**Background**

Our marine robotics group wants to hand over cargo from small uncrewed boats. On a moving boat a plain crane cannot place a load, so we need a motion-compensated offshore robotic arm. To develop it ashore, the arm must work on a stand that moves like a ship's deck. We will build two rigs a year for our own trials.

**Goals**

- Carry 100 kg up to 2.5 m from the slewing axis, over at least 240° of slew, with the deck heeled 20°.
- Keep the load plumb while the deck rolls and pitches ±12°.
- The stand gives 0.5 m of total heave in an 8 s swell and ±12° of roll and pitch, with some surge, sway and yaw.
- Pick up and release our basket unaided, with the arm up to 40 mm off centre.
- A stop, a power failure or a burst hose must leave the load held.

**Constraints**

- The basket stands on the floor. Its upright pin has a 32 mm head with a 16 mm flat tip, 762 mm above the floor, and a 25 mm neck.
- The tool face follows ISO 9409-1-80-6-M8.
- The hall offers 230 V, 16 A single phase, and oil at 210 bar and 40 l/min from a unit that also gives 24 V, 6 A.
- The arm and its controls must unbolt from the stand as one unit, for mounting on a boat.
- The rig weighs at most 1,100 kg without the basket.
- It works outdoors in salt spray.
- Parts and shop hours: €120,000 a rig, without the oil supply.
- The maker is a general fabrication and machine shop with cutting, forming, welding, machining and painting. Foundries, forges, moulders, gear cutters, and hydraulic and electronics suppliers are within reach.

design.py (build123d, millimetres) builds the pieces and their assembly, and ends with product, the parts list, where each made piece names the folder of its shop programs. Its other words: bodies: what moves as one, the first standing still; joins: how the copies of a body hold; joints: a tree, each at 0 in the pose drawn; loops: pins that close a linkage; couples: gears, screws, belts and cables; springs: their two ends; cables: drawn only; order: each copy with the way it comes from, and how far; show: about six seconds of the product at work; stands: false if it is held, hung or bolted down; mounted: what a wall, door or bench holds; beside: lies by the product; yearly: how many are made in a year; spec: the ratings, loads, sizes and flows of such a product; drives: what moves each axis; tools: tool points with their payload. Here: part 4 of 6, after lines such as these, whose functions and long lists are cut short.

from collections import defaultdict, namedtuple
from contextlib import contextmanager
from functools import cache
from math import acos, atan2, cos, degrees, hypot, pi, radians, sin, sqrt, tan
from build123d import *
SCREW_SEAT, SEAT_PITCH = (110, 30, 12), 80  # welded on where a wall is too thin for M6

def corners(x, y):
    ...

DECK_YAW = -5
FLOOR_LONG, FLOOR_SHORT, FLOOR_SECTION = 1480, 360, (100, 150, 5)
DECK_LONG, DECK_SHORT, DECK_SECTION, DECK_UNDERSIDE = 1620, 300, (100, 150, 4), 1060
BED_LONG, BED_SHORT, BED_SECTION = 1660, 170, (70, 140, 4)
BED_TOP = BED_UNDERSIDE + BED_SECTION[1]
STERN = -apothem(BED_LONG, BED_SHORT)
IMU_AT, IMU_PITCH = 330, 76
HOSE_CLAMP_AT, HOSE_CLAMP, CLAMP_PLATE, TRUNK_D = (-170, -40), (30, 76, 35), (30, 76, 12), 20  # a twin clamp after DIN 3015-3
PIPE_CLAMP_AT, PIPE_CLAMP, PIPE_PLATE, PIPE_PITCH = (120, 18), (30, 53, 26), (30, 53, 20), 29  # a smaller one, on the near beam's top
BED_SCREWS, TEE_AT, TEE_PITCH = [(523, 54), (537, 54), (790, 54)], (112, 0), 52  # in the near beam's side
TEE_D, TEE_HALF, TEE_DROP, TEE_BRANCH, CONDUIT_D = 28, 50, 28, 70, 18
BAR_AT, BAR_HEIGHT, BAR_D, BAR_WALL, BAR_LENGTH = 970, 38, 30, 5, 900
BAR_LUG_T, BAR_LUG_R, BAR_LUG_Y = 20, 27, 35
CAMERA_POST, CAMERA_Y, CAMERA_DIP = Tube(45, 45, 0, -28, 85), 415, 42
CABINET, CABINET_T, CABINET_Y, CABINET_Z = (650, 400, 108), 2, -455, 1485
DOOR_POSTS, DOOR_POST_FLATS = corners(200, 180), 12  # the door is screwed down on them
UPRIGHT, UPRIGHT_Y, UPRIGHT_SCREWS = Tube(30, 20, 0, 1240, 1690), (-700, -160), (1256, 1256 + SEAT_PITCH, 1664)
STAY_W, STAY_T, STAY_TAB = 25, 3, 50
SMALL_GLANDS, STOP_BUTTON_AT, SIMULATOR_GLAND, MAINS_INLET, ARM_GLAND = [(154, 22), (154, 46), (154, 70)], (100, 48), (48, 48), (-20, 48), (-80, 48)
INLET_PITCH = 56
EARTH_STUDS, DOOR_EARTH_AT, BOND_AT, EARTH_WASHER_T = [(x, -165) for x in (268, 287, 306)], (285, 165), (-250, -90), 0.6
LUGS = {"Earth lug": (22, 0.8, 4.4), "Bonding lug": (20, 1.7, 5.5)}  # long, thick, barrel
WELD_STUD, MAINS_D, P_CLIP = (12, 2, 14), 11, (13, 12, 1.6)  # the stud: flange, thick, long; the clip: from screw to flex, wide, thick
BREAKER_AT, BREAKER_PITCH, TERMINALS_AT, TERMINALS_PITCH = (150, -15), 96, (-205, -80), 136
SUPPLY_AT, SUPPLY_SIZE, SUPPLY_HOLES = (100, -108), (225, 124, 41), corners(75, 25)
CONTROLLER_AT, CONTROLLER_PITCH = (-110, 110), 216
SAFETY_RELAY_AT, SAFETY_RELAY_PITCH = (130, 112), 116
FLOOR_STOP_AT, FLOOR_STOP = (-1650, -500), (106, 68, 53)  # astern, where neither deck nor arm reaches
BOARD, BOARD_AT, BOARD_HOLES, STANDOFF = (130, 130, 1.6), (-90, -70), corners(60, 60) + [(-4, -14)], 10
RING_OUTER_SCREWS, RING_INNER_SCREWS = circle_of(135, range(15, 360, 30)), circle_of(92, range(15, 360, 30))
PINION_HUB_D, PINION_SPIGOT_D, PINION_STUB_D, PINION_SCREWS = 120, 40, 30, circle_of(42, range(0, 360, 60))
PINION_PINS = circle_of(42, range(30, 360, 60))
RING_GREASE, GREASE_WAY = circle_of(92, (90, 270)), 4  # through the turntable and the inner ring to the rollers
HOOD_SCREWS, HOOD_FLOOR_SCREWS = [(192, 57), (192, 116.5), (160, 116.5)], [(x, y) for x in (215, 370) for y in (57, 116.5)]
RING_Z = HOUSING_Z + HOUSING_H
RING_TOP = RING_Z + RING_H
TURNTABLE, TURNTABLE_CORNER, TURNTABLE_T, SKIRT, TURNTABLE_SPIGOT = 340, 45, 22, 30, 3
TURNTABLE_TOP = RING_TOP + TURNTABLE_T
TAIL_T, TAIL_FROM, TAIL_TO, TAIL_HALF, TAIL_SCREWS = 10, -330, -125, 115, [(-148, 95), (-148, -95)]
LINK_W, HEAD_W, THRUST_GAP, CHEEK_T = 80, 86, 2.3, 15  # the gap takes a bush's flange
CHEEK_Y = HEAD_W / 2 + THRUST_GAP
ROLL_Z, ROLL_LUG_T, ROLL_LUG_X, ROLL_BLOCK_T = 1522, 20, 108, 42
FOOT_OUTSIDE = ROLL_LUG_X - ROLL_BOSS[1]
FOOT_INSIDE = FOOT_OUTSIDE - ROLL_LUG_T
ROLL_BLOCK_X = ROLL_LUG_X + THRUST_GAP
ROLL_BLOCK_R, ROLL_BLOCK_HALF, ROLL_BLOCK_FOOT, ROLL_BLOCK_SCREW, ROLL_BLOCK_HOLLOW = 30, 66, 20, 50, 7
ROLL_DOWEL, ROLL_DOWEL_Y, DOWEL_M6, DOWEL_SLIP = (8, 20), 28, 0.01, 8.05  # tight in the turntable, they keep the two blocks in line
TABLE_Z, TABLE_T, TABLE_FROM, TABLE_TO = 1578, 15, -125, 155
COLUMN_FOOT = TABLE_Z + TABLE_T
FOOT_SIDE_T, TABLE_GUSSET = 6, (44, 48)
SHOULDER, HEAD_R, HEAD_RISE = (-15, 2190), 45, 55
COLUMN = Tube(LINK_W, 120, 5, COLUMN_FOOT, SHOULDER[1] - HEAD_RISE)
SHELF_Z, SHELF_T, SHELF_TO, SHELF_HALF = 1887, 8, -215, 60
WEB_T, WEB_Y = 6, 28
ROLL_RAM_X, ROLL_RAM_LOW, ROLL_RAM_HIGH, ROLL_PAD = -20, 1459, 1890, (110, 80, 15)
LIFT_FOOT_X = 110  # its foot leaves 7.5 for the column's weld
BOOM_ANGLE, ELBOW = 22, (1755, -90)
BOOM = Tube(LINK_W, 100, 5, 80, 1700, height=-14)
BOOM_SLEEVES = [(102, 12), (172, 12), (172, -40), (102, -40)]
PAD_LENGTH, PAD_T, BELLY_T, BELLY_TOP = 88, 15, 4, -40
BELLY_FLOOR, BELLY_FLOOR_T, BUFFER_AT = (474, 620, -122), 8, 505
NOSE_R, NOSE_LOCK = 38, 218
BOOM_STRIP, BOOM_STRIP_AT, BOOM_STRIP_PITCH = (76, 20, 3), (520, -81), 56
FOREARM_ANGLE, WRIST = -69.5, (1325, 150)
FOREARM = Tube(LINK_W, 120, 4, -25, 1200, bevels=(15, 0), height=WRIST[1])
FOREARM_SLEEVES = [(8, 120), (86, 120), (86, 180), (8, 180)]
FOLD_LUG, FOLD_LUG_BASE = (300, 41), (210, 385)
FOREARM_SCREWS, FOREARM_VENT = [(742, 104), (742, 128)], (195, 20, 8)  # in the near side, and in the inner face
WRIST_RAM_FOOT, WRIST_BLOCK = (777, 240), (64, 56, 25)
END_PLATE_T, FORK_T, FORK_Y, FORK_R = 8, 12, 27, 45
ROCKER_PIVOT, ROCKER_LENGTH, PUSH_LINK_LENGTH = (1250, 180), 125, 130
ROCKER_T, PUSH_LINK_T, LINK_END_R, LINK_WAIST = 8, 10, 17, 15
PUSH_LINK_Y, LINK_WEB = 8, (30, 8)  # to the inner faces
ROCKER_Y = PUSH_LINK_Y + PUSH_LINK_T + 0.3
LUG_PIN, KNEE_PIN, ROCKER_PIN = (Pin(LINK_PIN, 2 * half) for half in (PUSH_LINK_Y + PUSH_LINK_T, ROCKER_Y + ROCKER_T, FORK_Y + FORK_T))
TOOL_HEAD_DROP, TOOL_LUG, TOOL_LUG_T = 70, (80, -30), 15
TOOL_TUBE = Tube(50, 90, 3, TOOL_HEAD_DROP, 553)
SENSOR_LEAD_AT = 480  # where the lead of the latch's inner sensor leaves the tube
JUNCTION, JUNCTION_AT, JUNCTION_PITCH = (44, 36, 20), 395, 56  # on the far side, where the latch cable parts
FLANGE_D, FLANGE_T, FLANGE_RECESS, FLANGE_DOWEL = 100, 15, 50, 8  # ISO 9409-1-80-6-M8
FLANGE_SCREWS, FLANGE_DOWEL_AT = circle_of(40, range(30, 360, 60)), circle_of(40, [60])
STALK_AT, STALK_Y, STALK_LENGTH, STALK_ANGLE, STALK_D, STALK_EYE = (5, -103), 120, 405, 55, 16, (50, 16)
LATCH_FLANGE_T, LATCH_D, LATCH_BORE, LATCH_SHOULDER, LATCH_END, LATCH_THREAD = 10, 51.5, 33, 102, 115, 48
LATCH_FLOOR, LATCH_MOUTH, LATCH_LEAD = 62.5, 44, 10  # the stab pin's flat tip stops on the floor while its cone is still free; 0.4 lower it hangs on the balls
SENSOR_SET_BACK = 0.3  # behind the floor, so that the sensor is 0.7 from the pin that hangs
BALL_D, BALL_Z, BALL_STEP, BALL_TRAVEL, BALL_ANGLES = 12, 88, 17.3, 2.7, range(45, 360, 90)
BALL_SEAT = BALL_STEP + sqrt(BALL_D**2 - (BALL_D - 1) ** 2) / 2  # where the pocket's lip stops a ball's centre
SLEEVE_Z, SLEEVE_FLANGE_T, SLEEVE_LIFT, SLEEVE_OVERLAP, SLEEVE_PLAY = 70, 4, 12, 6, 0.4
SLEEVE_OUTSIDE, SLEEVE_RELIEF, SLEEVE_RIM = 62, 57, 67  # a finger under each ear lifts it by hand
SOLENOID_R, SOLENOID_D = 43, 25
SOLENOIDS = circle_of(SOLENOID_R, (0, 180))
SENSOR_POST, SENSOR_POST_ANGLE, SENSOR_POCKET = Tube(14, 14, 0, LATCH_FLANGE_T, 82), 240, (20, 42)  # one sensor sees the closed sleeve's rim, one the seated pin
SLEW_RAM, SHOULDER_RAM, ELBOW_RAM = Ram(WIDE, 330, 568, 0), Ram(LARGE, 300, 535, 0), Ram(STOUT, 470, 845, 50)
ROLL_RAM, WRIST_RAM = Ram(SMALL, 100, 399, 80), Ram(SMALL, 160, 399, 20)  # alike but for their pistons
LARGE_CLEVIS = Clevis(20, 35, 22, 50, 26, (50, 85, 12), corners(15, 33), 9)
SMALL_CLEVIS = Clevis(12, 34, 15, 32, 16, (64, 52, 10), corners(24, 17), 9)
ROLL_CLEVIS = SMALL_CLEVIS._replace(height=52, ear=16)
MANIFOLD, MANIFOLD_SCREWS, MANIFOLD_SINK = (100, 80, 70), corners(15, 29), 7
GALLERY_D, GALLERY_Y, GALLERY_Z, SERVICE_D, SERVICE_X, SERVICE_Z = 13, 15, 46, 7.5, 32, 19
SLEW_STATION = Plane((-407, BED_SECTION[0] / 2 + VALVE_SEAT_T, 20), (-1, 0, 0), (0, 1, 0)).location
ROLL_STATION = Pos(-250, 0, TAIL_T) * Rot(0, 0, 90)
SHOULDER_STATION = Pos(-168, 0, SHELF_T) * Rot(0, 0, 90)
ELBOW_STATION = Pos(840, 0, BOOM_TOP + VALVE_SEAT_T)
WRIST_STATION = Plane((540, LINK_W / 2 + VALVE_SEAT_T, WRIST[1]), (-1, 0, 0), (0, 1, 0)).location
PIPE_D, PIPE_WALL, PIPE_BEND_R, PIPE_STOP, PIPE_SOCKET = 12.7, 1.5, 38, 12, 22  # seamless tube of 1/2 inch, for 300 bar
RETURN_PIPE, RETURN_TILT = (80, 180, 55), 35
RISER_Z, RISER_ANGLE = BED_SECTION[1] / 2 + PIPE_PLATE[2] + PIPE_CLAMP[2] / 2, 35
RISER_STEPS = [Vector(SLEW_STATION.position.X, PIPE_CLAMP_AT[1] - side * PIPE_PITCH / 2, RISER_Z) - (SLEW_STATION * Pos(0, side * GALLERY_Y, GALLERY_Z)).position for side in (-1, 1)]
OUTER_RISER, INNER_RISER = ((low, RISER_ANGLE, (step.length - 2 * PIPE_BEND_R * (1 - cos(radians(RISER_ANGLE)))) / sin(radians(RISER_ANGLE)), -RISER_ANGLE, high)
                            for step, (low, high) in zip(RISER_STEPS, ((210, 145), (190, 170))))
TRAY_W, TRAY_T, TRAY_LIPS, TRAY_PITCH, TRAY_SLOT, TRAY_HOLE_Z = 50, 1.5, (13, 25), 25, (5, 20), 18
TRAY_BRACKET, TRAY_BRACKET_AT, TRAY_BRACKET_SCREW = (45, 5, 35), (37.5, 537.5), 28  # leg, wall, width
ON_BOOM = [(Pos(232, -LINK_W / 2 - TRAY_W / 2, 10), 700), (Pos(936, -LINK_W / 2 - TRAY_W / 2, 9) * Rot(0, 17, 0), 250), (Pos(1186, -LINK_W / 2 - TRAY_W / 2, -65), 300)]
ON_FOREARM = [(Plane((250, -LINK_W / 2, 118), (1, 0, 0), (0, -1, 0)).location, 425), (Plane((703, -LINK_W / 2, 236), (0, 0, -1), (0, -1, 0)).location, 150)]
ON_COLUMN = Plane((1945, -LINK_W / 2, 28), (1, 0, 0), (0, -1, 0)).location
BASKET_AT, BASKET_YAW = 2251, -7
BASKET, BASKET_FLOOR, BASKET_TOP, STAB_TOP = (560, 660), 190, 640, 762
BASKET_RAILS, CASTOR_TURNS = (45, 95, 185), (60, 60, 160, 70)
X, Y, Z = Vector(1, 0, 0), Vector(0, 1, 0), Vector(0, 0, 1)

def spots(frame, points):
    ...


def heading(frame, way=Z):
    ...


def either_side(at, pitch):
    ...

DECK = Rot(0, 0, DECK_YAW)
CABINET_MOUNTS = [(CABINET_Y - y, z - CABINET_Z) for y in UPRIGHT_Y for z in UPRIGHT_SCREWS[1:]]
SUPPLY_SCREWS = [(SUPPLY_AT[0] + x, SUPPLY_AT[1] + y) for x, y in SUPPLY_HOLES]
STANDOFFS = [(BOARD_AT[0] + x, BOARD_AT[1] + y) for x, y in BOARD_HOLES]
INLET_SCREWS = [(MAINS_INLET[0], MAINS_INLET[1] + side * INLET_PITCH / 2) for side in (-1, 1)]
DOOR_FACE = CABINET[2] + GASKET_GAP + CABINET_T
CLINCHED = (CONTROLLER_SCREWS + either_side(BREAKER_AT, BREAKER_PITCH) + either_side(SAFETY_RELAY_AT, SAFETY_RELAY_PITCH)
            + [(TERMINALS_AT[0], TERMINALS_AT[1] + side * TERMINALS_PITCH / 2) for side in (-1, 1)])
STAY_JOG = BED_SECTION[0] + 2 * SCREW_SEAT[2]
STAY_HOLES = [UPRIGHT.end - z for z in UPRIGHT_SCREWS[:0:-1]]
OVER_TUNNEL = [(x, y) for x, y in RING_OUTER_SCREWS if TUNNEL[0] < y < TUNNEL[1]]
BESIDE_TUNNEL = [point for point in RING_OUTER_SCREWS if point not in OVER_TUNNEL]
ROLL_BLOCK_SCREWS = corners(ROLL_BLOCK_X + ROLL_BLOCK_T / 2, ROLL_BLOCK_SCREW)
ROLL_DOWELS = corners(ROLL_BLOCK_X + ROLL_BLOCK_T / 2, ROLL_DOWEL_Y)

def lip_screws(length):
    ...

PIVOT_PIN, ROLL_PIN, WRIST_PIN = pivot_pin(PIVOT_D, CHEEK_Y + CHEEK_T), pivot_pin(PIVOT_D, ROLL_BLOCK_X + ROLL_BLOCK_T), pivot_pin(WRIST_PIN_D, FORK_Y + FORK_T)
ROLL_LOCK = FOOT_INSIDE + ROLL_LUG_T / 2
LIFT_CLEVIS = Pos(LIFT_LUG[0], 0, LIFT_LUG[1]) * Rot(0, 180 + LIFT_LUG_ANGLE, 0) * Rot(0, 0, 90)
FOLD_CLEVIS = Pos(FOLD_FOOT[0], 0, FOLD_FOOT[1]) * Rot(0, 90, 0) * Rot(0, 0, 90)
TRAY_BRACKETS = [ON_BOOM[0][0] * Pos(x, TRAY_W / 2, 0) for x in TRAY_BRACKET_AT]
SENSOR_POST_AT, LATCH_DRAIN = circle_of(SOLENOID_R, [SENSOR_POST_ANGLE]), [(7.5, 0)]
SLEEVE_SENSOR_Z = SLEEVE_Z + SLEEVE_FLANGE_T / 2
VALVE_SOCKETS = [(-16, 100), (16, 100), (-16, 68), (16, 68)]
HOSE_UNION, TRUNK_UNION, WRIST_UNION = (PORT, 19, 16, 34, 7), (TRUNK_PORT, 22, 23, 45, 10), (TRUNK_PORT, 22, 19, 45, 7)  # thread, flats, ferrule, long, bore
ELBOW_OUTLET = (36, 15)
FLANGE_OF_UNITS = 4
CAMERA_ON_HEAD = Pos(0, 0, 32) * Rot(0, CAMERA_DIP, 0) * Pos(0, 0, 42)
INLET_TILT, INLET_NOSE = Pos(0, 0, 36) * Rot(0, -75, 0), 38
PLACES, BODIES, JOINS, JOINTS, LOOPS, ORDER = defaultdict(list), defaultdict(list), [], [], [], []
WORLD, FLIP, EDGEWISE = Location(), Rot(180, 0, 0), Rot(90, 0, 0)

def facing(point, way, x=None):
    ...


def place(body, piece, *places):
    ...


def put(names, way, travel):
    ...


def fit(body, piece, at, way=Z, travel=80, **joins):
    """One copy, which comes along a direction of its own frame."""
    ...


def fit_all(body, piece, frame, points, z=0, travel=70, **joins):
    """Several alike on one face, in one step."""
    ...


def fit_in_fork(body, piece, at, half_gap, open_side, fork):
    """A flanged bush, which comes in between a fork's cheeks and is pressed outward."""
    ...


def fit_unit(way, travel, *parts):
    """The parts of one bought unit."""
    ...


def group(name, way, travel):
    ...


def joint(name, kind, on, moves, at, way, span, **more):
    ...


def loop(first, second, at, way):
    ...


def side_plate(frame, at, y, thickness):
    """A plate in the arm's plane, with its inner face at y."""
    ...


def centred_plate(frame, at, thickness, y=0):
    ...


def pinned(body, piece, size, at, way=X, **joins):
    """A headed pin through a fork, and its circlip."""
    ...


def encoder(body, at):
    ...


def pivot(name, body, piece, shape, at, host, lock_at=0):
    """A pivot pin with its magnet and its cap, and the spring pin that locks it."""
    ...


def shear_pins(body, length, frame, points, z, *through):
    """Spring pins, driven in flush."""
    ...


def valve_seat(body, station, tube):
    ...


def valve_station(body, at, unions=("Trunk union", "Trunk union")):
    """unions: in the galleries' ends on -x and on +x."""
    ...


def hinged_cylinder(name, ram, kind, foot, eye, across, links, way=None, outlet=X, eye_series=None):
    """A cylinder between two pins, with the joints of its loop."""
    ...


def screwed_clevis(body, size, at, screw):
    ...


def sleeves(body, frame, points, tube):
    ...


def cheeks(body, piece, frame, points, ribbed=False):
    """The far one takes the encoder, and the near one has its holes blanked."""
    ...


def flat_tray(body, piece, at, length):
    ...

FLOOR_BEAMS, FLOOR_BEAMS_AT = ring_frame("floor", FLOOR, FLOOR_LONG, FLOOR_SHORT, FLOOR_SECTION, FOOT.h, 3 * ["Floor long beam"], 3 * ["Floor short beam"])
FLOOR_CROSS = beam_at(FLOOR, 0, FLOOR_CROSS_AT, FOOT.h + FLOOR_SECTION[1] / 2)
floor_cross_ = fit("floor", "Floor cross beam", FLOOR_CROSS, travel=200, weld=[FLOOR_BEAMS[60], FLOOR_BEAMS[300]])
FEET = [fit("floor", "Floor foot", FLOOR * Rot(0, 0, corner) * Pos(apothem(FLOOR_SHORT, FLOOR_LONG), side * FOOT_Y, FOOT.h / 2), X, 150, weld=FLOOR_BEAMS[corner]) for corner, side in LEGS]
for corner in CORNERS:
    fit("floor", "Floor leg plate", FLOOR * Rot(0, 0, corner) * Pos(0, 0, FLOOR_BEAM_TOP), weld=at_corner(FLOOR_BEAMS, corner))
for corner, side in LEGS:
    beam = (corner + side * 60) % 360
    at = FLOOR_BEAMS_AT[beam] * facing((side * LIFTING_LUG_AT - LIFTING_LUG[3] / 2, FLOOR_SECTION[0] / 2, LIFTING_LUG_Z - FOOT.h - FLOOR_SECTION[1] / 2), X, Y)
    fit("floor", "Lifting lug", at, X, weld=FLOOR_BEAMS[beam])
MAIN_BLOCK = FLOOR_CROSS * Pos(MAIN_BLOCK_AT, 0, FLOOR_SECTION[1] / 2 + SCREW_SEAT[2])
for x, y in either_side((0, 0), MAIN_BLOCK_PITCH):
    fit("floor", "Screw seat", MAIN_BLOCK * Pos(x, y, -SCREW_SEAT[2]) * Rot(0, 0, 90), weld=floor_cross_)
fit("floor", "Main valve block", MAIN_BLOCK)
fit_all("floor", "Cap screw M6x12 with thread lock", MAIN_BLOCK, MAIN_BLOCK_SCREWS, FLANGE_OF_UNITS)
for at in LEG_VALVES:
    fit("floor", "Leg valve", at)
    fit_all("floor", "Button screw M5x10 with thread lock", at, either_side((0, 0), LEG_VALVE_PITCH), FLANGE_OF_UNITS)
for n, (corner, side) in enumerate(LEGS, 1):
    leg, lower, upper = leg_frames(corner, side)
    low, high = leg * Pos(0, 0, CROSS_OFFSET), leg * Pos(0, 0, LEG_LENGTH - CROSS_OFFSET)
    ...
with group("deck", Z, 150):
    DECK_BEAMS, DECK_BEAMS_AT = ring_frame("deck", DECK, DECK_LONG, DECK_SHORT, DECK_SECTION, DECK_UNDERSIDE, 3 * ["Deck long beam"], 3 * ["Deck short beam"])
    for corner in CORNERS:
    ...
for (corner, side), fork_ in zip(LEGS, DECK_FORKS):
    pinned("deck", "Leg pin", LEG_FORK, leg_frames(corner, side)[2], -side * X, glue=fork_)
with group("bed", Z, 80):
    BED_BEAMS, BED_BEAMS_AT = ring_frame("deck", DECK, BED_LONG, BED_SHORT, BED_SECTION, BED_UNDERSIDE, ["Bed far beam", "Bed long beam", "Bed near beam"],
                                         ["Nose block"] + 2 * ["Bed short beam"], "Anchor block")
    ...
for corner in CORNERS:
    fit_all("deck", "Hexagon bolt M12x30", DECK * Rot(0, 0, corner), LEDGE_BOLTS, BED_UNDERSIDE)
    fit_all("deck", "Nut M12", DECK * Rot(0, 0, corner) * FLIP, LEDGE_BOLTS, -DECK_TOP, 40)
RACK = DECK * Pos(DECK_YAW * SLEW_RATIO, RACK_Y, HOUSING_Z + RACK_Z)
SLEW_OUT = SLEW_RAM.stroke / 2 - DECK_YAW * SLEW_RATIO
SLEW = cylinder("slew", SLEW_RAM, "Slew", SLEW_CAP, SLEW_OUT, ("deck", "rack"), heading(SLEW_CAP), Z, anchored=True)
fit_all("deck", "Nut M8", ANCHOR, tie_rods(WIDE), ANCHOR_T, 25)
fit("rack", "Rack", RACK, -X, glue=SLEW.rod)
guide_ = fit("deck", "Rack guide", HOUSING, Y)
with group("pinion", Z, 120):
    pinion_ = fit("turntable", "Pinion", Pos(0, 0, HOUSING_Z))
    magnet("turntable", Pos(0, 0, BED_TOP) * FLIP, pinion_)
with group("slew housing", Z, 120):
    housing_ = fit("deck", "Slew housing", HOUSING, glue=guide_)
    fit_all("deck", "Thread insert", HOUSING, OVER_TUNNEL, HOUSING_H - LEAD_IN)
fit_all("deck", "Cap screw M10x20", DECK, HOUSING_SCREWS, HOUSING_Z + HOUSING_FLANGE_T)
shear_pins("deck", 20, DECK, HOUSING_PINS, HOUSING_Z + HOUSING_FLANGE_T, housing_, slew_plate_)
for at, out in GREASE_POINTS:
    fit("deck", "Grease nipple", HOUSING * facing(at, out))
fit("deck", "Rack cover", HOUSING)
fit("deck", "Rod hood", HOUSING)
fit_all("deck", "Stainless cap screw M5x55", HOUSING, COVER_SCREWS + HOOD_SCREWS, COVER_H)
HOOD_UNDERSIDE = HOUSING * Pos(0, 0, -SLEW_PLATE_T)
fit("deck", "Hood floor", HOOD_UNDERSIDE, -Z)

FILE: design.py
fit_all("deck", "Stainless button screw M5x12", HOOD_UNDERSIDE * FLIP, [(x, -y) for x, y in HOOD_FLOOR_SCREWS])
fit_unit(Z, 80, ("deck", "Slewing ring outer", DECK * Pos(0, 0, RING_Z)), ("turntable", "Slewing ring inner", Pos(0, 0, RING_Z)))
for piece, points in (("Cap screw M10x50", BESIDE_TUNNEL), ("Cap screw M10x35", OVER_TUNNEL)):
    fit_all("deck", piece, DECK, points, RING_TOP - 10.8)
turntable_ = fit("turntable", "Turntable", Pos(0, 0, RING_TOP))
fit_all("turntable", "Cap screw M10x35", WORLD, RING_INNER_SCREWS, TURNTABLE_TOP - 10.5)
fit_all("turntable", "Cap screw M12x30", WORLD, PINION_SCREWS, TURNTABLE_TOP - 12.5)
shear_pins("turntable", 40, WORLD, PINION_PINS, TURNTABLE_TOP, turntable_, pinion_)
fit_all("turntable", "Grease nipple", WORLD, RING_GREASE, TURNTABLE_TOP)
SLEW_VALVES = valve_station("deck", NEAR_BEAM * SLEW_STATION, ("Pipe union", "Pipe union"))
PIPE_MOUTHS = [NEAR_BEAM.inverse() * at * Pos(0, 0, PIPE_STOP) for at in PLACES["Pipe union"]]  # return and pressure astern, then ahead
RETURN_END = Pos(RETURN_PIPE[0] - RETURN_PIPE[2], 2 * PIPE_BEND_R, 0) * FLIP
RISER_ENDS = [Pos(run[0] + run[2] * cos(radians(RISER_ANGLE)) + 2 * PIPE_BEND_R * sin(radians(RISER_ANGLE)) + run[4], step.length, 0) * Rot(0, 0, 180) for run, step in zip((OUTER_RISER, INNER_RISER), RISER_STEPS)]
RISERS = [NEAR_BEAM * facing(at.position, X.cross(step), X) for step, at in zip(RISER_STEPS, PIPE_MOUTHS)]
TILTED, PLUMB = (NEAR_BEAM * facing(at.position, -Y, -X) * Rot(tilt, 0, 0) for at, tilt in zip(PIPE_MOUTHS[2:], (-RETURN_TILT, 0)))
PIPES = [  # each with its place and its free end; one return pipe has its short leg in the manifold, so that the two bends pass each other
    *[(piece, at, at * end) for piece, at, end in zip(("Outer riser", "Inner riser"), RISERS, RISER_ENDS)],
    *[("Return pipe", at, end) for at, end in (2 * [TILTED * RETURN_END.inverse()], (PLUMB, PLUMB * RETURN_END))]]
PIPE_NAMES = [place("deck", piece, at)[0] for piece, at, _ in PIPES]
for pair, way in ((PIPE_NAMES[:2], X), (PIPE_NAMES[2:], -X)):
    put(pair, heading(NEAR_BEAM, way), PIPE_SOCKET + 5)
JOINS.extend([pipe_, f"Pipe union-{n}", "crimp"] for n, pipe_ in enumerate(PIPE_NAMES, 1))
fit("deck", "Pipe clamp", RISER_CLAMP, X, 110)
fit("deck", "Stainless hexagon bolt M8x35", RISER_CLAMP * Pos(0, 0, PIPE_CLAMP[2]))
PIPE_ENDS = [end * facing((0, 0, 0), X, Y) for _, _, end in PIPES]

for at, pipe_ in zip(PIPE_ENDS, PIPE_NAMES):
    fit("deck", "Pipe hose end", at, -Z, PIPE_SOCKET + 5, crimp=pipe_)
TEE = NEAR_BEAM * facing((TEE_AT[0], BED_SECTION[0] / 2, TEE_AT[1]), Y, -X)
fit("deck", "Conduit tee", TEE)
fit_all("deck", "Button screw M5x10 with thread lock", TEE, either_side((0, 0), TEE_PITCH), FLANGE_OF_UNITS)
fit_all("deck", "Button screw M5x10 with thread lock", NEAR_BEAM * facing((0, BED_SECTION[0] / 2, 0), Y, X), [(x, -z) for x, z in BED_SCREWS])
fit("deck", "Hose clamp", CLAMP)
fit("deck", "Stainless hexagon bolt M8x45", CLAMP * Pos(0, 0, HOSE_CLAMP[2]))
fit("turntable", "Tail plate", Pos(0, 0, TURNTABLE_TOP))
fit_all("turntable", "Cap screw M8x25", WORLD, TAIL_SCREWS, TURNTABLE_TOP + TAIL_T)
joint("slew", "hinge", "deck", "turntable", Pos(0, 0, RING_TOP), Z, [DECK_YAW - 135.1, DECK_YAW + 135.1])
joint("slew stroke", "slide", "deck", "rack", RACK, -X, [round(-SLEW_OUT, 2), round(SLEW_RAM.stroke - SLEW_OUT, 2)])

# Roll joint and column
ROLL = Pos(0, 0, ROLL_Z)
fit_all("turntable", "Dowel pin", WORLD, ROLL_DOWELS, TURNTABLE_TOP + ROLL_DOWEL[1] / 2, press=turntable_)
for side in (-1, 1):
    at = ROLL * facing((side * ROLL_BLOCK_X, 0, 0), side * X, side * Y)
    with group(f"roll block {'rear' if side < 0 else 'front'}", Z, 60):
        block_ = fit("turntable", "Roll block", at)
        fit("turntable", "Roll bush", at * FLIP, press=block_)
fit_all("turntable", "Cap screw M16x40", WORLD, ROLL_BLOCK_SCREWS, TURNTABLE_TOP + ROLL_BLOCK_FOOT)
COLUMN_FRAME = Rot(0, -90, 0)
ROLL_LOW = facing((ROLL_RAM_X, -TURNTABLE / 2, ROLL_RAM_LOW), -Y, X)
ROLL_HIGH = facing((ROLL_RAM_X, -LINK_W / 2, ROLL_RAM_HIGH), -Y, X)
with group("column", Z, 120):
    table_ = fit("column", "Column table", Pos(0, 0, TABLE_Z))
    ROLL_LUGS = [fit("column", "Roll lug", ROLL * facing((side * FOOT_INSIDE, 0, 0), side * X, side * Y), -Y, weld=table_) for side in (-1, 1)]
    for side in (-1, 1):
        fit("column", "Foot side", side_plate(ROLL, (0, 0), side * (LINK_W / 2 - FOOT_SIDE_T), FOOT_SIDE_T), -side * Z, weld=[table_, *ROLL_LUGS])
        at = Pos(FOOT_OUTSIDE, side * (LINK_W - FOOT_SIDE_T) / 2 - FOOT_SIDE_T / 2, TABLE_Z) * Rot(-90, 0, 0)
        fit("column", "Table gusset", at, X, weld=[table_, ROLL_LUGS[1]])
    column_ = fit("column", "Column tube", COLUMN_FRAME, X, weld=table_)
    WEBS = [fit("column", "Column web", centred_plate(WORLD, (0, 0), WEB_T, side * WEB_Y), -X, weld=[table_, column_]) for side in (-1, 1)]
    fit("column", "Valve shelf", Pos(0, 0, SHELF_Z), -X, 200, weld=[column_, *WEBS])
    roll_pad_ = fit("column", "Roll pad", ROLL_HIGH * Pos(-ROLL_RAM_X, 0, 0), weld=column_)
    column_head_ = fit("column", "Column head", centred_plate(WORLD, SHOULDER, HEAD_W), Y, weld=column_)
pivot("roll", "column", "Roll pin", ROLL_PIN, ROLL * facing((0, 0, 0), X, Y), ROLL_LUGS[1], ROLL_LOCK)
ROLL_ENCODER = encoder("turntable", ROLL * facing((ROLL_BLOCK_X + ROLL_BLOCK_T, 0, 0), X, Y))
joint("roll", "hinge", "turntable", "column", ROLL, X, [-15.5, 15])
ROLL_FOOT, ROLL_EYE = ROLL_LOW * Pos(0, 0, ROLL_CLEVIS.height), ROLL_HIGH * Pos(0, 0, ROLL_PAD[2] + SMALL_CLEVIS.height)
for body, size, at, screw, under in (("turntable", ROLL_CLEVIS, ROLL_FOOT, "Button screw M8x20", turntable_), ("column", SMALL_CLEVIS, ROLL_EYE, "Cap screw M8x20", roll_pad_)):
    shear_pins(body, 20, at, [(0, 0)], size.base[2] - size.height, screwed_clevis(body, size, at, screw), under)
LEAN = hinged_cylinder("roll", ROLL_RAM, "Small", ROLL_FOOT.position, ROLL_EYE.position, -X, ("turntable", "column"), -Y)
pinned("turntable", "Small clevis pin", SMALL_CLEVIS, ROLL_FOOT)
pinned("column", "Small clevis pin", SMALL_CLEVIS, ROLL_EYE)
ROLL_VALVES = valve_station("turntable", Pos(0, 0, TURNTABLE_TOP) * ROLL_STATION)
SHOULDER_VALVES = valve_station("column", Pos(0, 0, SHELF_Z) * SHOULDER_STATION, ("Trunk union", "Trunk elbow"))
flat_tray("column", "Short tray", COLUMN_FRAME * ON_COLUMN, ON_FOREARM[1][1])

# Shoulder and boom
BOOM_FRAME = Pos(SHOULDER[0], 0, SHOULDER[1]) * Rot(0, -BOOM_ANGLE, 0)
LIFT_FOOT, LIFT_EYE = Pos(LIFT_FOOT_X, 0, COLUMN_FOOT + LARGE_CLEVIS.height) * Rot(0, 0, 90), BOOM_FRAME * LIFT_CLEVIS
screwed_clevis("column", LARGE_CLEVIS, LIFT_FOOT, "Cap screw M8x25")
LIFT = hinged_cylinder("shoulder", SHOULDER_RAM, "Shoulder", LIFT_FOOT.position, LIFT_EYE.position, -Y, ("column", "boom"), outlet=-X)
pinned("column", "Large clevis pin", LARGE_CLEVIS, LIFT_FOOT, -X)
with group("boom", Z, 200):
    boom_ = fit("boom", "Boom tube", BOOM_FRAME)
    sleeves("boom", BOOM_FRAME, BOOM_SLEEVES, boom_)
    fit("boom", "Boom cap", BOOM_FRAME * facing((BOOM.start, 0, BOOM.height), -X, Z), weld=boom_)
    fit("boom", "Hose cover", BOOM_FRAME, weld=boom_)
    valve_seat("boom", BOOM_FRAME * ELBOW_STATION, boom_)
    nose_ = fit("boom", "Boom nose", centred_plate(BOOM_FRAME, ELBOW, HEAD_W), X, weld=boom_)
    BELLY = [fit("boom", "Belly side", side_plate(BOOM_FRAME, (0, 0), side * LINK_W / 2, BELLY_T), -side * Z, weld=boom_) for side in (-1, 1)]
    for at in (LIFT_CLEVIS, FOLD_CLEVIS):
        fit("boom", "Belly pad", BOOM_FRAME * at * Pos(0, 0, -LARGE_CLEVIS.height - PAD_T), weld=BELLY)
    fit("boom", "Belly floor", BOOM_FRAME * Pos(0, 0, BELLY_FLOOR[2]), -Z, weld=BELLY)
    fit("boom", "Rubber buffer", BOOM_FRAME * Pos(BUFFER_AT, 0, BELLY_FLOOR[2]) * FLIP)
    for at in (LIFT_CLEVIS, FOLD_CLEVIS):
        screwed_clevis("boom", LARGE_CLEVIS, BOOM_FRAME * at, "Cap screw M8x25")
    cheeks("boom", "Shoulder cheek", BOOM_FRAME, BOOM_SLEEVES, ribbed=True)
    for side in (-1, 1):
        at = BOOM_FRAME * facing((BOOM_STRIP_AT[0], side * (LINK_W / 2 + BELLY_T), BOOM_STRIP_AT[1]), side * Y, Z)
        fit("boom", "Boom strip", at)
        fit_all("boom", "Button screw M4x6 with thread lock", at, either_side((0, 0), BOOM_STRIP_PITCH), BOOM_STRIP[2])
pivot("shoulder", "column", "Pivot pin", PIVOT_PIN, facing(BOOM_FRAME.position, Y, -X), column_head_)
pinned("boom", "Large clevis pin", LARGE_CLEVIS, LIFT_EYE, -X)
SHOULDER_ENCODER = encoder("boom", BOOM_FRAME * facing((0, CHEEK_Y + CHEEK_T, 0), Y, X))
joint("shoulder", "hinge", "column", "boom", BOOM_FRAME, -Y, [-20, 30])
for at in TRAY_BRACKETS:
    fit("boom", "Tray bracket", BOOM_FRAME * at, -Y)
    fit("boom", "Button screw M5x10 with thread lock", BOOM_FRAME * at * Pos(0, -TRAY_BRACKET[1], -TRAY_BRACKET_SCREW) * EDGEWISE)
fit("boom", "Boom root tray", BOOM_FRAME * ON_BOOM[0][0], -Y)
fit_all("boom", "Button screw M4x8 with thread lock", BOOM_FRAME * ON_BOOM[0][0], [(x, 0) for x in TRAY_BRACKET_AT], TRAY_T)
for piece, (at, length) in zip(("Boom ramp tray", "Boom tip tray"), ON_BOOM[1:]):
    fit("boom", piece, BOOM_FRAME * at, -Y)
    fit_all("boom", "Button screw M4x8 with thread lock", BOOM_FRAME * at * EDGEWISE, [(x, z) for x, _, z in lip_screws(length)], TRAY_T - TRAY_W / 2)
ELBOW_VALVES = valve_station("boom", BOOM_FRAME * ELBOW_STATION, ("Trunk union", "Wrist union"))

# Elbow and forearm
FOREARM_FRAME = BOOM_FRAME * Pos(ELBOW[0], 0, ELBOW[1]) * Rot(0, BOOM_ANGLE - FOREARM_ANGLE, 0)
FOLD_EYE = FOREARM_FRAME * Pos(FOLD_LUG[0], 0, FOLD_LUG[1])
WRIST_BLOCK_AT = FOREARM_FRAME * facing((WRIST_RAM_FOOT[0] - SMALL_CLEVIS.height - WRIST_BLOCK[2], 0, WRIST_RAM_FOOT[1]), X, Y)
WRIST_FOOT = WRIST_BLOCK_AT * Pos(0, 0, WRIST_BLOCK[2] + SMALL_CLEVIS.height)
FOLD = hinged_cylinder("elbow", ELBOW_RAM, "Elbow", (BOOM_FRAME * FOLD_CLEVIS).position, FOLD_EYE.position, -Y, ("boom", "forearm"), outlet=-X)
pinned("boom", "Large clevis pin", LARGE_CLEVIS, BOOM_FRAME * FOLD_CLEVIS, -X)
with group("forearm", heading(FOREARM_FRAME), 200):
    forearm_ = fit("forearm", "Forearm tube", FOREARM_FRAME)
    sleeves("forearm", FOREARM_FRAME, FOREARM_SLEEVES, forearm_)
    end_ = fit("forearm", "Forearm end", FOREARM_FRAME * facing((FOREARM.end, 0, WRIST[1]), X, Z), weld=forearm_)
    fit("forearm", "Forearm cap", FOREARM_FRAME * Pos(FOREARM.start, 0, WRIST[1]) * Rot(0, FOREARM.bevels[0] - 90, 0), weld=forearm_)
    fit("forearm", "Wrist block", WRIST_BLOCK_AT, Y, weld=forearm_)
    valve_seat("forearm", FOREARM_FRAME * WRIST_STATION, forearm_)
    for side in (-1, 1):
        fit("forearm", "Fold lug", side_plate(FOREARM_FRAME, FOLD_LUG, side * LARGE_CLEVIS.gap / 2, (LARGE_CLEVIS.width - LARGE_CLEVIS.gap) / 2), -Y, weld=forearm_)
    WRIST_FORKS = {side: fit("forearm", "Wrist fork", side_plate(FOREARM_FRAME, WRIST, side * FORK_Y, FORK_T), X, 60, weld=end_) for side in (-1, 1)}
    for side, fork_ in WRIST_FORKS.items():  # the seats are reamed after welding, and the bushes drawn in with a bolt
        fit_in_fork("forearm", "Wrist bush", FOREARM_FRAME * facing((WRIST[0], side * FORK_Y, WRIST[1]), -side * Y), FORK_Y, heading(FOREARM_FRAME, X), fork_)
        fit("forearm", "Rocker bush", FOREARM_FRAME * facing((ROCKER_PIVOT[0], side * FORK_Y, ROCKER_PIVOT[1]), side * Y), press=fork_)
    cheeks("forearm", "Elbow cheek", FOREARM_FRAME, FOREARM_SLEEVES)
pivot("elbow", "boom", "Pivot pin", PIVOT_PIN, BOOM_FRAME * facing((ELBOW[0], 0, ELBOW[1]), Y, X) * Rot(0, 0, -NOSE_LOCK), nose_)
pinned("forearm", "Large clevis pin", LARGE_CLEVIS, FOLD_EYE, -Y)
ELBOW_ENCODER = encoder("forearm", FOREARM_FRAME * facing((0, CHEEK_Y + CHEEK_T, 0), Y, X))
joint("elbow", "hinge", "boom", "forearm", FOREARM_FRAME, -Y, [-62.5, 40.5])
for piece, (at, length) in zip(("Forearm tray", "Short tray"), ON_FOREARM):
    flat_tray("forearm", piece, FOREARM_FRAME * at, length)
fit_all("forearm", "Button screw M4x8 with thread lock", FOREARM_FRAME * EDGEWISE, FOREARM_SCREWS, LINK_W / 2)
WRIST_VALVES = valve_station("forearm", FOREARM_FRAME * WRIST_STATION, ("Port plug", "Wrist union"))

# Wrist and tool link
TOOL_FRAME = FOREARM_FRAME * Pos(WRIST[0], 0, WRIST[1]) * Rot(0, FOREARM_ANGLE, 0)
ROCKER_AT, LUG_AT = (FOREARM_FRAME * Pos(ROCKER_PIVOT[0], 0, ROCKER_PIVOT[1])).position, (TOOL_FRAME * Pos(TOOL_LUG[0], 0, TOOL_LUG[1])).position
DIAGONAL = LUG_AT - ROCKER_AT
ROCKER_SWING = degrees(acos((ROCKER_LENGTH**2 + DIAGONAL.length**2 - PUSH_LINK_LENGTH**2) / (2 * ROCKER_LENGTH * DIAGONAL.length)))
ROCKER = facing(ROCKER_AT, -Y, DIAGONAL) * Rot(0, 0, ROCKER_SWING)
KNEE = ROCKER * Pos(ROCKER_LENGTH, 0, 0)
PUSH_LINK = facing(KNEE.position, -Y, LUG_AT - KNEE.position)
LATCH = TOOL_FRAME * Pos(0, 0, -TOOL_TUBE.end - FLANGE_T) * FLIP
with group("tool link", -Z, 120):
    tool_ = fit("tool link", "Tool tube", TOOL_FRAME * Rot(0, 90, 0))
    tool_head_ = fit("tool link", "Tool head", centred_plate(TOOL_FRAME, (0, 0), TOOL_TUBE.w), Y, weld=tool_)
    lug_ = fit("tool link", "Tool lug", centred_plate(TOOL_FRAME, (0, 0), TOOL_LUG_T), X, weld=[tool_, tool_head_])
    flange_ = fit("tool link", "Tool flange", LATCH, weld=tool_)
    fit("tool link", "Wrist eye bush", facing(LUG_AT + Y * TOOL_LUG_T / 2, -Y), press=lug_)
pivot("wrist", "tool link", "Wrist pin", WRIST_PIN, TOOL_FRAME * facing((0, 0, 0), Y, -X), tool_head_)
WRIST_ENCODER = encoder("forearm", FOREARM_FRAME * facing((WRIST[0], FORK_Y + FORK_T, WRIST[1]), Y, X))
joint("wrist", "hinge", "forearm", "tool link", TOOL_FRAME, -Y, [-39.5, 62.5])
with group("rocker", heading(FOREARM_FRAME), 100):
    hub_ = fit("rocker", "Rocker hub", ROCKER * Pos(0, 0, -ROCKER_Y))
    for side in (-1, 1):
        fit("rocker", "Rocker", ROCKER * Pos(0, 0, side * (ROCKER_Y + ROCKER_T / 2) - ROCKER_T / 2), side * Z, weld=hub_)
pinned("rocker", "Rocker pin", ROCKER_PIN, ROCKER, Z)
screwed_clevis("forearm", SMALL_CLEVIS, WRIST_FOOT, "Cap screw M8x20")
TILT = hinged_cylinder("wrist", WRIST_RAM, "Small", WRIST_FOOT.position, KNEE.position, Y, ("forearm", "rocker"), outlet=-Z, eye_series="Wrist")
pinned("forearm", "Small clevis pin", SMALL_CLEVIS, WRIST_FOOT, -X)
with group("push link", X, 80):
    web_ = fit("push link", "Link web", PUSH_LINK * Pos(PUSH_LINK_LENGTH / 2, 0, -PUSH_LINK_Y))
    LINK_PLATES = {side: fit("push link", "Push link", PUSH_LINK * Pos(0, 0, side * (PUSH_LINK_Y + PUSH_LINK_T / 2) - PUSH_LINK_T / 2), side * Z, weld=web_) for side in (-1, 1)}
    for (side, link_), at in zip(LINK_PLATES.items(), PLACES["Push link"]):
        fit("push link", "Link bush", at, side * Z, press=link_)
pinned("push link", "Lug pin", LUG_PIN, PUSH_LINK * Pos(PUSH_LINK_LENGTH, 0, 0), Z)
pinned("rocker", "Knee pin", KNEE_PIN, KNEE, Z)
joint("rocker", "hinge", "forearm", "rocker", ROCKER, Z, [-90, 90])
joint("knee", "hinge", "rocker", "push link", KNEE, Z, [-90, 90])
loop("push link", "tool link", facing(LUG_AT, -Y), Z)

# Stalks
STALK_PIN, STALK_PIN_LENGTH = TOOL_FRAME * Pos(STALK_AT[0], 0, STALK_AT[1]), 290
fit("tool link", "Stalk cross rod", STALK_PIN * facing((0, -STALK_PIN_LENGTH / 2, 0), -Y), travel=200)
for side in (-1, 1):
    at, half = STALK_PIN * Pos(0, side * STALK_Y, 0) * Rot(0, 90 - STALK_ANGLE, 0), STALK_EYE[1] / 2
    fit("tool link", "Stalk spacer", STALK_PIN * facing((0, side * TOOL_TUBE.w / 2, 0), side * Y), travel=140)
    with group(f"stalk {'near' if side < 0 else 'far'}", side * Y, 50):
        fit("tool link", "Stalk", at * Pos(0, 0, STALK_EYE[0]))
        fit("tool link", "Stalk eye", at * Rot(0, 180, 0))
        fit("tool link", "Stalk eye", at * Pos(0, 0, STALK_LENGTH))
        fit("tool link", "Stainless hexagon bolt M12x30", at * facing((0, -side * half, STALK_LENGTH), -side * Y))
        fit("tool link", "Stainless nut M12", at * facing((0, side * half, STALK_LENGTH), side * Y))
    fit("tool link", "Stainless nut M12", at * facing((0, side * half, 0), side * Y))

# Latch
LATCH_POST = LATCH * Rot(0, 0, SENSOR_POST_ANGLE)
PIN_SENSOR, SLEEVE_SENSOR = LATCH * Pos(0, 0, LATCH_FLOOR - SENSOR_SET_BACK) * FLIP, LATCH_POST * facing((SLEEVE_RIM / 2 + 1, 0, SLEEVE_SENSOR_Z), X)
SENSOR_LEAD = TOOL_FRAME * facing((0, TOOL_TUBE.w / 2, -SENSOR_LEAD_AT), Y)
fit("tool link", "Lead bung", SENSOR_LEAD, press=tool_)
LATCH_JUNCTION = TOOL_FRAME * facing((0, TOOL_TUBE.w / 2, -JUNCTION_AT), Y, Z)
fit("tool link", "Junction box", LATCH_JUNCTION)
fit_all("tool link", "Button screw M4x8 with thread lock", LATCH_JUNCTION, either_side((0, 0), JUNCTION_PITCH), FLANGE_OF_UNITS)
with group("latch body", -Z, 80):
    latch_ = fit("tool link", "Latch body", LATCH)
    fit("tool link", "Proximity sensor", PIN_SENSOR, glue=latch_)
    post_ = fit("tool link", "Sensor post", LATCH_POST * facing((SOLENOID_R, 0, 0), X, Z), X)
    fit("tool link", "Stainless cap screw M5x12", LATCH * Pos(*SENSOR_POST_AT[0], 5.5) * FLIP)
fit_all("tool link", "Stainless cap screw M8x20", LATCH, FLANGE_SCREWS, LATCH_FLANGE_T, 130)
fit("tool link", "Stainless spring pin 8x20", LATCH * Pos(*FLANGE_DOWEL_AT[0], LATCH_FLANGE_T), travel=50, press=[latch_, flange_])
LATCH_SOLENOIDS = [LATCH * Pos(x, y, LATCH_FLANGE_T) for x, y in SOLENOIDS]
SOLENOID_PARTS = [fit_unit(-Z, 130, ("tool link", "Latch solenoid", at), ("latch sleeve", "Solenoid plunger", at)) for at in LATCH_SOLENOIDS]
fit("tool link", "Latch spring", LATCH * Pos(0, 0, LATCH_FLANGE_T), travel=130)
BALLS = {f"ball {n}": LATCH * Rot(0, 0, angle) * Pos(BALL_SEAT + 0.01, 0, BALL_Z) for n, angle in enumerate(BALL_ANGLES, 1)}
for name, at in BALLS.items():
    fit(name, "Latch ball", at, X, 30)
fit("latch sleeve", "Latch sleeve", LATCH)
fit_all("latch sleeve", "Stainless nut M4", LATCH, SOLENOIDS, SLEEVE_Z + SLEEVE_FLANGE_T)
fit("tool link", "Funnel", LATCH, glue=latch_)
fit("tool link", "Proximity sensor", SLEEVE_SENSOR, glue=post_)
joint("latch", "slide", "tool link", "latch sleeve", LATCH * Pos(0, 0, SLEEVE_Z), -Z, [0, SLEEVE_LIFT])
for name, at in BALLS.items():  # with the sleeve up they roll free, and the stab pin's head pushes them out
    joint(name, "slide", "tool link", name, at, X, [0, BALL_TRAVEL], after={"latch": SLEEVE_LIFT}, holds_by="load")

# Cameras and inertial unit
fit("deck", "Camera bar", BAR * facing((0, BAR_LENGTH / 2, 0), -Y), travel=550)
fit_all("deck", "Set screw M8x12", BAR, [(0, -BAR_LUG_Y), (0, BAR_LUG_Y)], BAR_D / 2 + 12)
CAMERAS = []
for side in (-1, 1):
    post = BAR * Pos(0, side * CAMERA_Y, 0)
    fit("deck", "Camera post", post * facing((0, 0, 0), side * Y, Z))
    fit("deck", "Set screw M8x12", post * Pos(0, 0, -BAR_D / 2 - 12) * FLIP)
    fit("deck", "Bar plug", BAR * facing((0, side * BAR_LENGTH / 2, 0), side * Y), press="Camera bar-1")
    at = post * Pos(0, 0, CAMERA_POST.end)
    CAMERAS.append(at * CAMERA_ON_HEAD)
    fit_unit(Z, 40, ("deck", "Camera head", at), ("deck", "Camera", CAMERAS[-1]), ("deck", "Camera lens", CAMERAS[-1] * facing((25, 0, 0), X)))
IMU = AFT_BEAM * Pos(IMU_AT, 0, BED_SECTION[1] / 2)
fit("deck", "Inertial unit", IMU)
fit_all("deck", "Button screw M4x8 with thread lock", IMU, either_side((0, 0), IMU_PITCH), FLANGE_OF_UNITS)

# Cabinet
UPRIGHT_X = STERN - SCREW_SEAT[2]
CABINET_AT = DECK * facing((UPRIGHT_X - UPRIGHT.h, CABINET_Y, CABINET_Z), -X, -Y)
for y in UPRIGHT_Y:
    at = DECK * Pos(UPRIGHT_X - UPRIGHT.h / 2, y, 0) * COLUMN_FRAME
    fit("deck", "Cabinet upright", at)
    fit("deck", "Cap screw M6x30", at * Pos(UPRIGHT_SCREWS[0], 0, UPRIGHT.h / 2))
    at = DECK * facing((UPRIGHT_X, y, UPRIGHT.end), X, -Z)
    fit("deck", "Cabinet stay", at)
    fit("deck", "Cap screw M6x12 with thread lock", at * Pos(STAY_HOLES[1], 0, STAY_JOG + STAY_T))


def earth_lug(body, at, lug):
    """On a stud; gives the place where its one wire leaves it."""
    length, thick, barrel_d = LUGS[lug]
    for piece, z in (("Earth lock washer", 0), (lug, EARTH_WASHER_T), ("Stainless nut M5", EARTH_WASHER_T + thick)):
        fit(body, piece, at * Pos(0, 0, z), travel=16)
    return body, at, (0, length, EARTH_WASHER_T + barrel_d / 2), Y


def earth_stud(at, lug="Earth lug"):
    """Through a sheet, on a spot that is free of paint."""
    fit("deck", "Earth stud", at * FLIP)
    return earth_lug("deck", at * Pos(0, 0, CABINET_T), lug)


def bonding_stud(body, host, frame, point, out, toward):
    """Welded on a frame or a link."""
    at = frame * facing(point, out, toward.cross(out))
    fit(body, "Weld stud", at, travel=30, weld=host)
    return earth_lug(body, at * Pos(0, 0, WELD_STUD[1]), "Bonding lug")


def on_rim(point, side=1):
    return CABINET_AT * facing((side * CABINET[0] / 2, *point), side * X, Y)


def through_rim(piece, nut, at):
    fit("deck", piece, at)
    fit("deck", nut, at * Pos(0, 0, -CABINET_T) * FLIP, travel=20)
    return at


with group("cabinet", heading(CABINET_AT), 80):
    cabinet_ = fit("deck", "Cabinet", CABINET_AT)
    fit_all("deck", "Cabinet corner", CABINET_AT, corners(CABINET[0] / 2 - CABINET_T, CABINET[1] / 2 - CABINET_T), travel=130, weld=cabinet_)
    fit_all("deck", "Door post", CABINET_AT, DOOR_POSTS, travel=130)
    fit_all("deck", "Stainless button screw M5x12", CABINET_AT * FLIP, DOOR_POSTS, travel=20)
    fit_all("deck", "Clinch nut", CABINET_AT * FLIP, [(x, -y) for x, y in CLINCHED], press=cabinet_)
    fit_all("deck", "Clinch nut", CABINET_AT * facing((CABINET[0] / 2 - CABINET_T, 0, 0), -X, Y), [(y, -z) for y, z in INLET_SCREWS], travel=20, press=cabinet_)
    fit_all("deck", "Standoff", CABINET_AT * FLIP, [(x, -y) for x, y in STANDOFFS], -STANDOFF, press=cabinet_)
    SMALL_GLANDS_AT = [through_rim("Small cable gland", "Small gland nut", on_rim(p)) for p in SMALL_GLANDS]
    SIMULATOR_GLAND_AT, ARM_GLAND_AT = (through_rim("Large cable gland", "Large gland nut", at) for at in (on_rim(SIMULATOR_GLAND), on_rim(ARM_GLAND, -1)))
    STOP_BUTTON = on_rim(STOP_BUTTON_AT)
    fit_unit(heading(STOP_BUTTON), 40, ("deck", "Stop button", STOP_BUTTON), ("deck", "Stop button head", STOP_BUTTON))
    fit("deck", "Stop button nut", STOP_BUTTON, -Z, 20)
    fit("deck", "Stop button contacts", STOP_BUTTON, -Z, 20)
    INLET = on_rim(MAINS_INLET)
    MAINS_PLUG = INLET * INLET_TILT * Pos(0, 0, INLET_NOSE)
    fit("deck", "Mains inlet", INLET)
    fit_all("deck", "Button screw M4x8 with thread lock", INLET * Rot(0, 0, 90), either_side((0, 0), INLET_PITCH), FLANGE_OF_UNITS)
    fit_unit(heading(MAINS_PLUG), 40, ("deck", "Mains collar", MAINS_PLUG), ("deck", "Mains plug", MAINS_PLUG))
    EARTHS = [earth_stud(CABINET_AT * Pos(x, y, 0)) for x, y in EARTH_STUDS]
    CABINET_BOND = earth_stud(CABINET_AT * Pos(*BOND_AT, CABINET_T) * FLIP * Rot(0, 0, -90), "Bonding lug")
    SUPPLY = CABINET_AT * Pos(*SUPPLY_AT, CABINET_T)
    fit("deck", "Power supply", SUPPLY, travel=130)
    fit_all("deck", "Button screw M4x6 with thread lock", CABINET_AT * FLIP, [(x, -y) for x, y in SUPPLY_SCREWS])
for piece, points in (("Cap screw M6x30", CABINET_MOUNTS[::2]), ("Cap screw M6x35", CABINET_MOUNTS[1::2])):
    fit_all("deck", piece, CABINET_AT, points, CABINET_T, 130)
fit_all("deck", "Nut M6", CABINET_AT * FLIP, [(x, -y) for x, y in CABINET_MOUNTS[1::2]], UPRIGHT.h + STAY_T)

CONTROLLER, BREAKER, SAFETY_RELAY = (CABINET_AT * Pos(*at, CABINET_T) for at in (CONTROLLER_AT, BREAKER_AT, SAFETY_RELAY_AT))
TERMINALS, VALVE_BOARD = CABINET_AT * Pos(*TERMINALS_AT, CABINET_T) * Rot(0, 0, 90), CABINET_AT * Pos(*BOARD_AT, STANDOFF)
for piece, at in (("Controller", CONTROLLER), ("Breaker", BREAKER), ("Safety relay", SAFETY_RELAY), ("Terminal block", TERMINALS), ("Valve board", VALVE_BOARD)):
    fit("deck", piece, at, travel=130)
fit_all("deck", "Button screw M4x8 with thread lock", CABINET_AT, CLINCHED, CABINET_T + FLANGE_OF_UNITS, 130)
fit_all("deck", "Cap screw M3x6 with thread lock", VALVE_BOARD, BOARD_HOLES, BOARD[2], 130)
DOOR_AT = CABINET_AT * Pos(0, 0, DOOR_FACE) * FLIP
with group("door", heading(CABINET_AT), 80):
    door_ = fit("deck", "Cabinet door", DOOR_AT)
    fit("deck", "Door gasket", DOOR_AT * Pos(0, 0, CABINET_T), glue=door_)
    DOOR_EARTH = earth_stud(DOOR_AT * Pos(*DOOR_EARTH_AT, 0) * Rot(0, 0, 180))
fit_all("deck", "Stainless button screw M5x12", CABINET_AT, DOOR_POSTS, DOOR_FACE, 20)
FLOOR_STOP_FRAME = Pos(*FLOOR_STOP_AT, 0)
fit_unit(Z, 80, ("floor", "Floor stop box", FLOOR_STOP_FRAME), ("floor", "Floor stop head", FLOOR_STOP_FRAME * Pos(-22, 0, FLOOR_STOP[2])))
STRAP_Y, STRAP_X, STRAP_OFF, BUCKLE_AT = 15, CABINET[0] / 2 + 4, -24, -150
fit("deck", "Strap buckle", CABINET_AT * Pos(BUCKLE_AT, STRAP_Y, STRAP_OFF), -Z)

# Bonding: a strap across every bolted or moving joint, from the cabinet down to the floor frame and out to the tool link
BONDS = {
    "cabinet": (CABINET_BOND, bonding_stud("deck", BED_BEAMS[180], DECK, (STERN + BED_SECTION[0] / 2, -360, BED_TOP), Z, Y)),
    "deck": (bonding_stud("deck", BED_BEAMS[60], BED_BEAMS_AT[60], (250, -BED_SECTION[0] / 2, 0), -Y, -Z),
             bonding_stud("deck", DECK_BEAMS[60], DECK_BEAMS_AT[60], (250, -DECK_SECTION[0] / 2, -20), -Y, Z)),
    "legs": (bonding_stud("floor", floor_cross_, FLOOR_CROSS, (-150, 0, FLOOR_SECTION[1] / 2), Z, -X),
             bonding_stud("deck", DECK_BEAMS[300], DECK_BEAMS_AT[300], (300, -DECK_SECTION[0] / 2, 0), -Y, -Z)),
    "slew": (bonding_stud("deck", BED_BEAMS[180], DECK, (STERN + BED_SECTION[0] / 2, 115, BED_TOP), Z, X),
             bonding_stud("column", column_, WORLD, (-COLUMN.h / 2, 0, 1800), -X, -Z)),
    "shoulder": (bonding_stud("column", column_, WORLD, (25, LINK_W / 2, 2090), Y, X), bonding_stud("boom", boom_, BOOM_FRAME, (235, LINK_W / 2, -10), Y, -Z)),
    "elbow": (bonding_stud("boom", boom_, BOOM_FRAME, (1660, LINK_W / 2, 10), Y, X), bonding_stud("forearm", forearm_, FOREARM_FRAME, (150, LINK_W / 2, 150), Y, -Z)),
    "wrist": (bonding_stud("forearm", forearm_, FOREARM_FRAME, (1130, LINK_W / 2, 165), Y, X), bonding_stud("tool link", tool_, TOOL_FRAME, (15, TOOL_TUBE.w / 2, -240), Y, Z)),
}
MAINS_CLIP = DECK_BEAMS_AT[240] * facing((110, DECK_SECTION[0] / 2 + WELD_STUD[1], -45), Y, X)  # takes the weight and swing of the mains flex off its plug
fit("deck", "Weld stud", MAINS_CLIP * Pos(0, 0, -WELD_STUD[1]), travel=30, weld=DECK_BEAMS[240])
fit("deck", "P-clip", MAINS_CLIP, travel=30)
fit("deck", "Stainless nut M5", MAINS_CLIP * Pos(0, 0, P_CLIP[2]), travel=30)

# The payload basket, under the funnel
BASKET_FRAME = Pos(BASKET_AT, 0, 0) * Rot(0, 0, BASKET_YAW)
MARKERS = dict(zip(("Red", "Green", "Yellow", "Blue"), corners(BASKET[0] / 2 - 10, BASKET[1] / 2 - 70)))
BASKET_PARTS = fit_unit(X, 600, *[("floor", piece, BASKET_FRAME) for piece in ("Basket", "Stab pin", "Payload case", "Dolly")],
                        *[("floor", "Castor", BASKET_FRAME * Pos(x, y, 0) * Rot(0, 0, angle)) for (x, y), angle in zip(corners(BASKET[0] / 2 - 70, BASKET[1] / 2 - 70), CASTOR_TURNS)],
                        *[("floor", f"{colour} marker", BASKET_FRAME * Pos(x, y, BASKET_TOP)) for colour, (x, y) in MARKERS.items()])


# Hoses and cables

CABLES = []
HOSE, CHAIN, LEAD = (13, "black rubber"), (26, "black plastic"), (4, "#b9b9b4 plastic")
TRUNK_HOSE, LEG_HOSE, WRIST_HOSE = ((d, HOSE[1]) for d in (TRUNK_D, 16, 15))  # DN 12, which takes 30 l/min at 4 m/s, DN 10 and DN 8; the cylinders' are DN 6
TRUNK_BEND, LEG_BEND = 145, 92  # all are compact hose, EN 857 2SC, whose least bend radii are 130, 90, 85 and 75
CONDUIT, CABLE_TIE = (CONDUIT_D, CHAIN[1]), (3, CHAIN[1])
VALVE_CABLE, CAMERA_CABLE, WIRE = (7, "black rubber"), (5, "white plastic"), (3, "#c0281e plastic")


def via(body, frame, *points):
    return [(body, point, None) for point in spots(frame, points)]


def leaves(body, frame, point, way, straight=14):
    """Where a line comes out of a fitting."""
    return [(body, (frame * Pos(Vector(point) + way * run)).position, heading(frame, way)) for run in (0, straight)]


def enters(*fitting):
    return backward(leaves(*fitting))


def backward(run):
    return [(body, point, way and -way) for body, point, way in run[::-1]]


def shifted(run, by):
    return [(body, point + by, way) for body, point, way in run]


def bow(start, stop, reach, steps=5):
    """An arch from the end of one run to the start of the next."""
    (body, a, out), (other, b, back) = start[-1], stop[0]
    curve = Bezier(a, a + out * reach[0], b - back * reach[1], b)
    return start + [(body if 2 * k < steps else other, curve @ (k / steps), curve % (k / steps)) for k in range(1, steps)] + stop


def slung(start, stop, *radii):
    """From the end of one run to the start of the next in two arcs, and the straight between them."""
    (body, a, out), (other, b, back) = start[-1], stop[0]
    halfway = lambda u, v: (u + v).normalized()
    chord = lambda u, v: halfway(u, v) * (u - v).length
    leaving, arriving = lambda u: a + chord(out, u) * radii[0], lambda u: b - chord(u, back) * radii[-1]
    way = (b - a).normalized()
    for _ in range(200):
        way = (way * 3 * radii[0] + arriving(way) - leaving(way)).normalized()
    turning = lambda u: [halfway(u, way), way] if u.get_angle(way) > 45 else [way]
    return start + [(body, leaving(u), u) for u in turning(out)] + [(other, arriving(u), u) for u in turning(back)[::-1]] + stop


def cable(kind, *runs):
    stops = [stop for run in runs for stop in run]
    through = []
    for k, (body, point, way) in enumerate(stops):
        chords = [(b[1] - a[1]).normalized() for a, b in zip(stops[max(k - 1, 0):k + 1], stops[max(k, 1):k + 2])]
        through.append([body, [round(v, 1) for v in point], [round(v, 3) for v in way or sum(chords, Vector()).normalized()]])
    CABLES.append({"d": kind[0], "finish": kind[1], "through": through})


def gallery(body, station, end, y):
    return body, station, (end * (MANIFOLD[0] / 2 + TRUNK_UNION[3]), y, GALLERY_Z), end * X


def pipe_end(at):
    return "deck", at, (0, 0, -TRUNK_UNION[3]), -Z


def service(body, station, side):
    return body, station, (side * SERVICE_X, MANIFOLD[1] / 2 + HOSE_UNION[3], SERVICE_Z), Y


def outlet(body, actuator, end):
    return body, actuator.ports[end], (ELBOW_OUTLET[0], 0, ELBOW_OUTLET[1]), X


def socket(body, station, k):
    return body, station, (78, VALVE_SOCKETS[k][0], MANIFOLD[2] + VALVE_SOCKETS[k][1]), X


def valve_plug(body, station):
    return body, station, (-92, 0, MANIFOLD[2] + 84), -X


def encoder_plug(body, at):
    return body, at, (0, 0, 38), Z


def on_main_block(x, y):
    return "floor", MAIN_BLOCK, (x, y, 115), Z


# Pressure and return, from station to station: each line keeps its own side of every manifold
# The supply climbs over the bed's near beam to reach the deck's edge
DECK_SUPPLY = (via("floor", WORLD, (214, -197, 448), (93, -143, 484), (-161, -53, 306), (-520, 150, 235), (-800, 330, 218), (-1080, 420, 52), (-1280, 380, 28), (-1450, 250, 40), (-1520, -50, 150), (-1330, -200, 400))
               + via("deck", WORLD, (-1050, -300, 700), (-760, -380, 930)))
cable((50, "black fabric"), DECK_SUPPLY[4:], via("deck", NEAR_BEAM, (700, -381, -270)))
cable((55, "black fabric"), leaves("floor", MAIN_BLOCK, (50, 95, 70), Y), via("floor", WORLD, (560, -125, 262), (760, -110, 268), (1000, -120, 130), (1250, -50, 36), (1400, 80, 28), (1480, 250, 28), (1500, 650, 28)))
OVER_SHOULDER_HOSES = [  # long enough to keep their radius with the boom right down, and free to slide in the hose cover
    via("column", WORLD, (-111, 92, 2062), (-109, 84, 2134), (-100, 59, 2203), (-72, 27, 2257)) + via("boom", BOOM_FRAME, (31, -4, 96), (102, -24, 85), (195, -25, 61), (315, -25, 50), (435, -21, 56), (577, -17, 77)),
    via("column", WORLD, (-141, 93, 2061), (-137, 89, 2137), (-123, 74, 2208), (-89, 52, 2261)) + via("boom", BOOM_FRAME, (22, 29, 103), (95, 11, 87), (186, 6, 57), (309, 10, 50), (430, 15, 56), (575, 16, 77))]
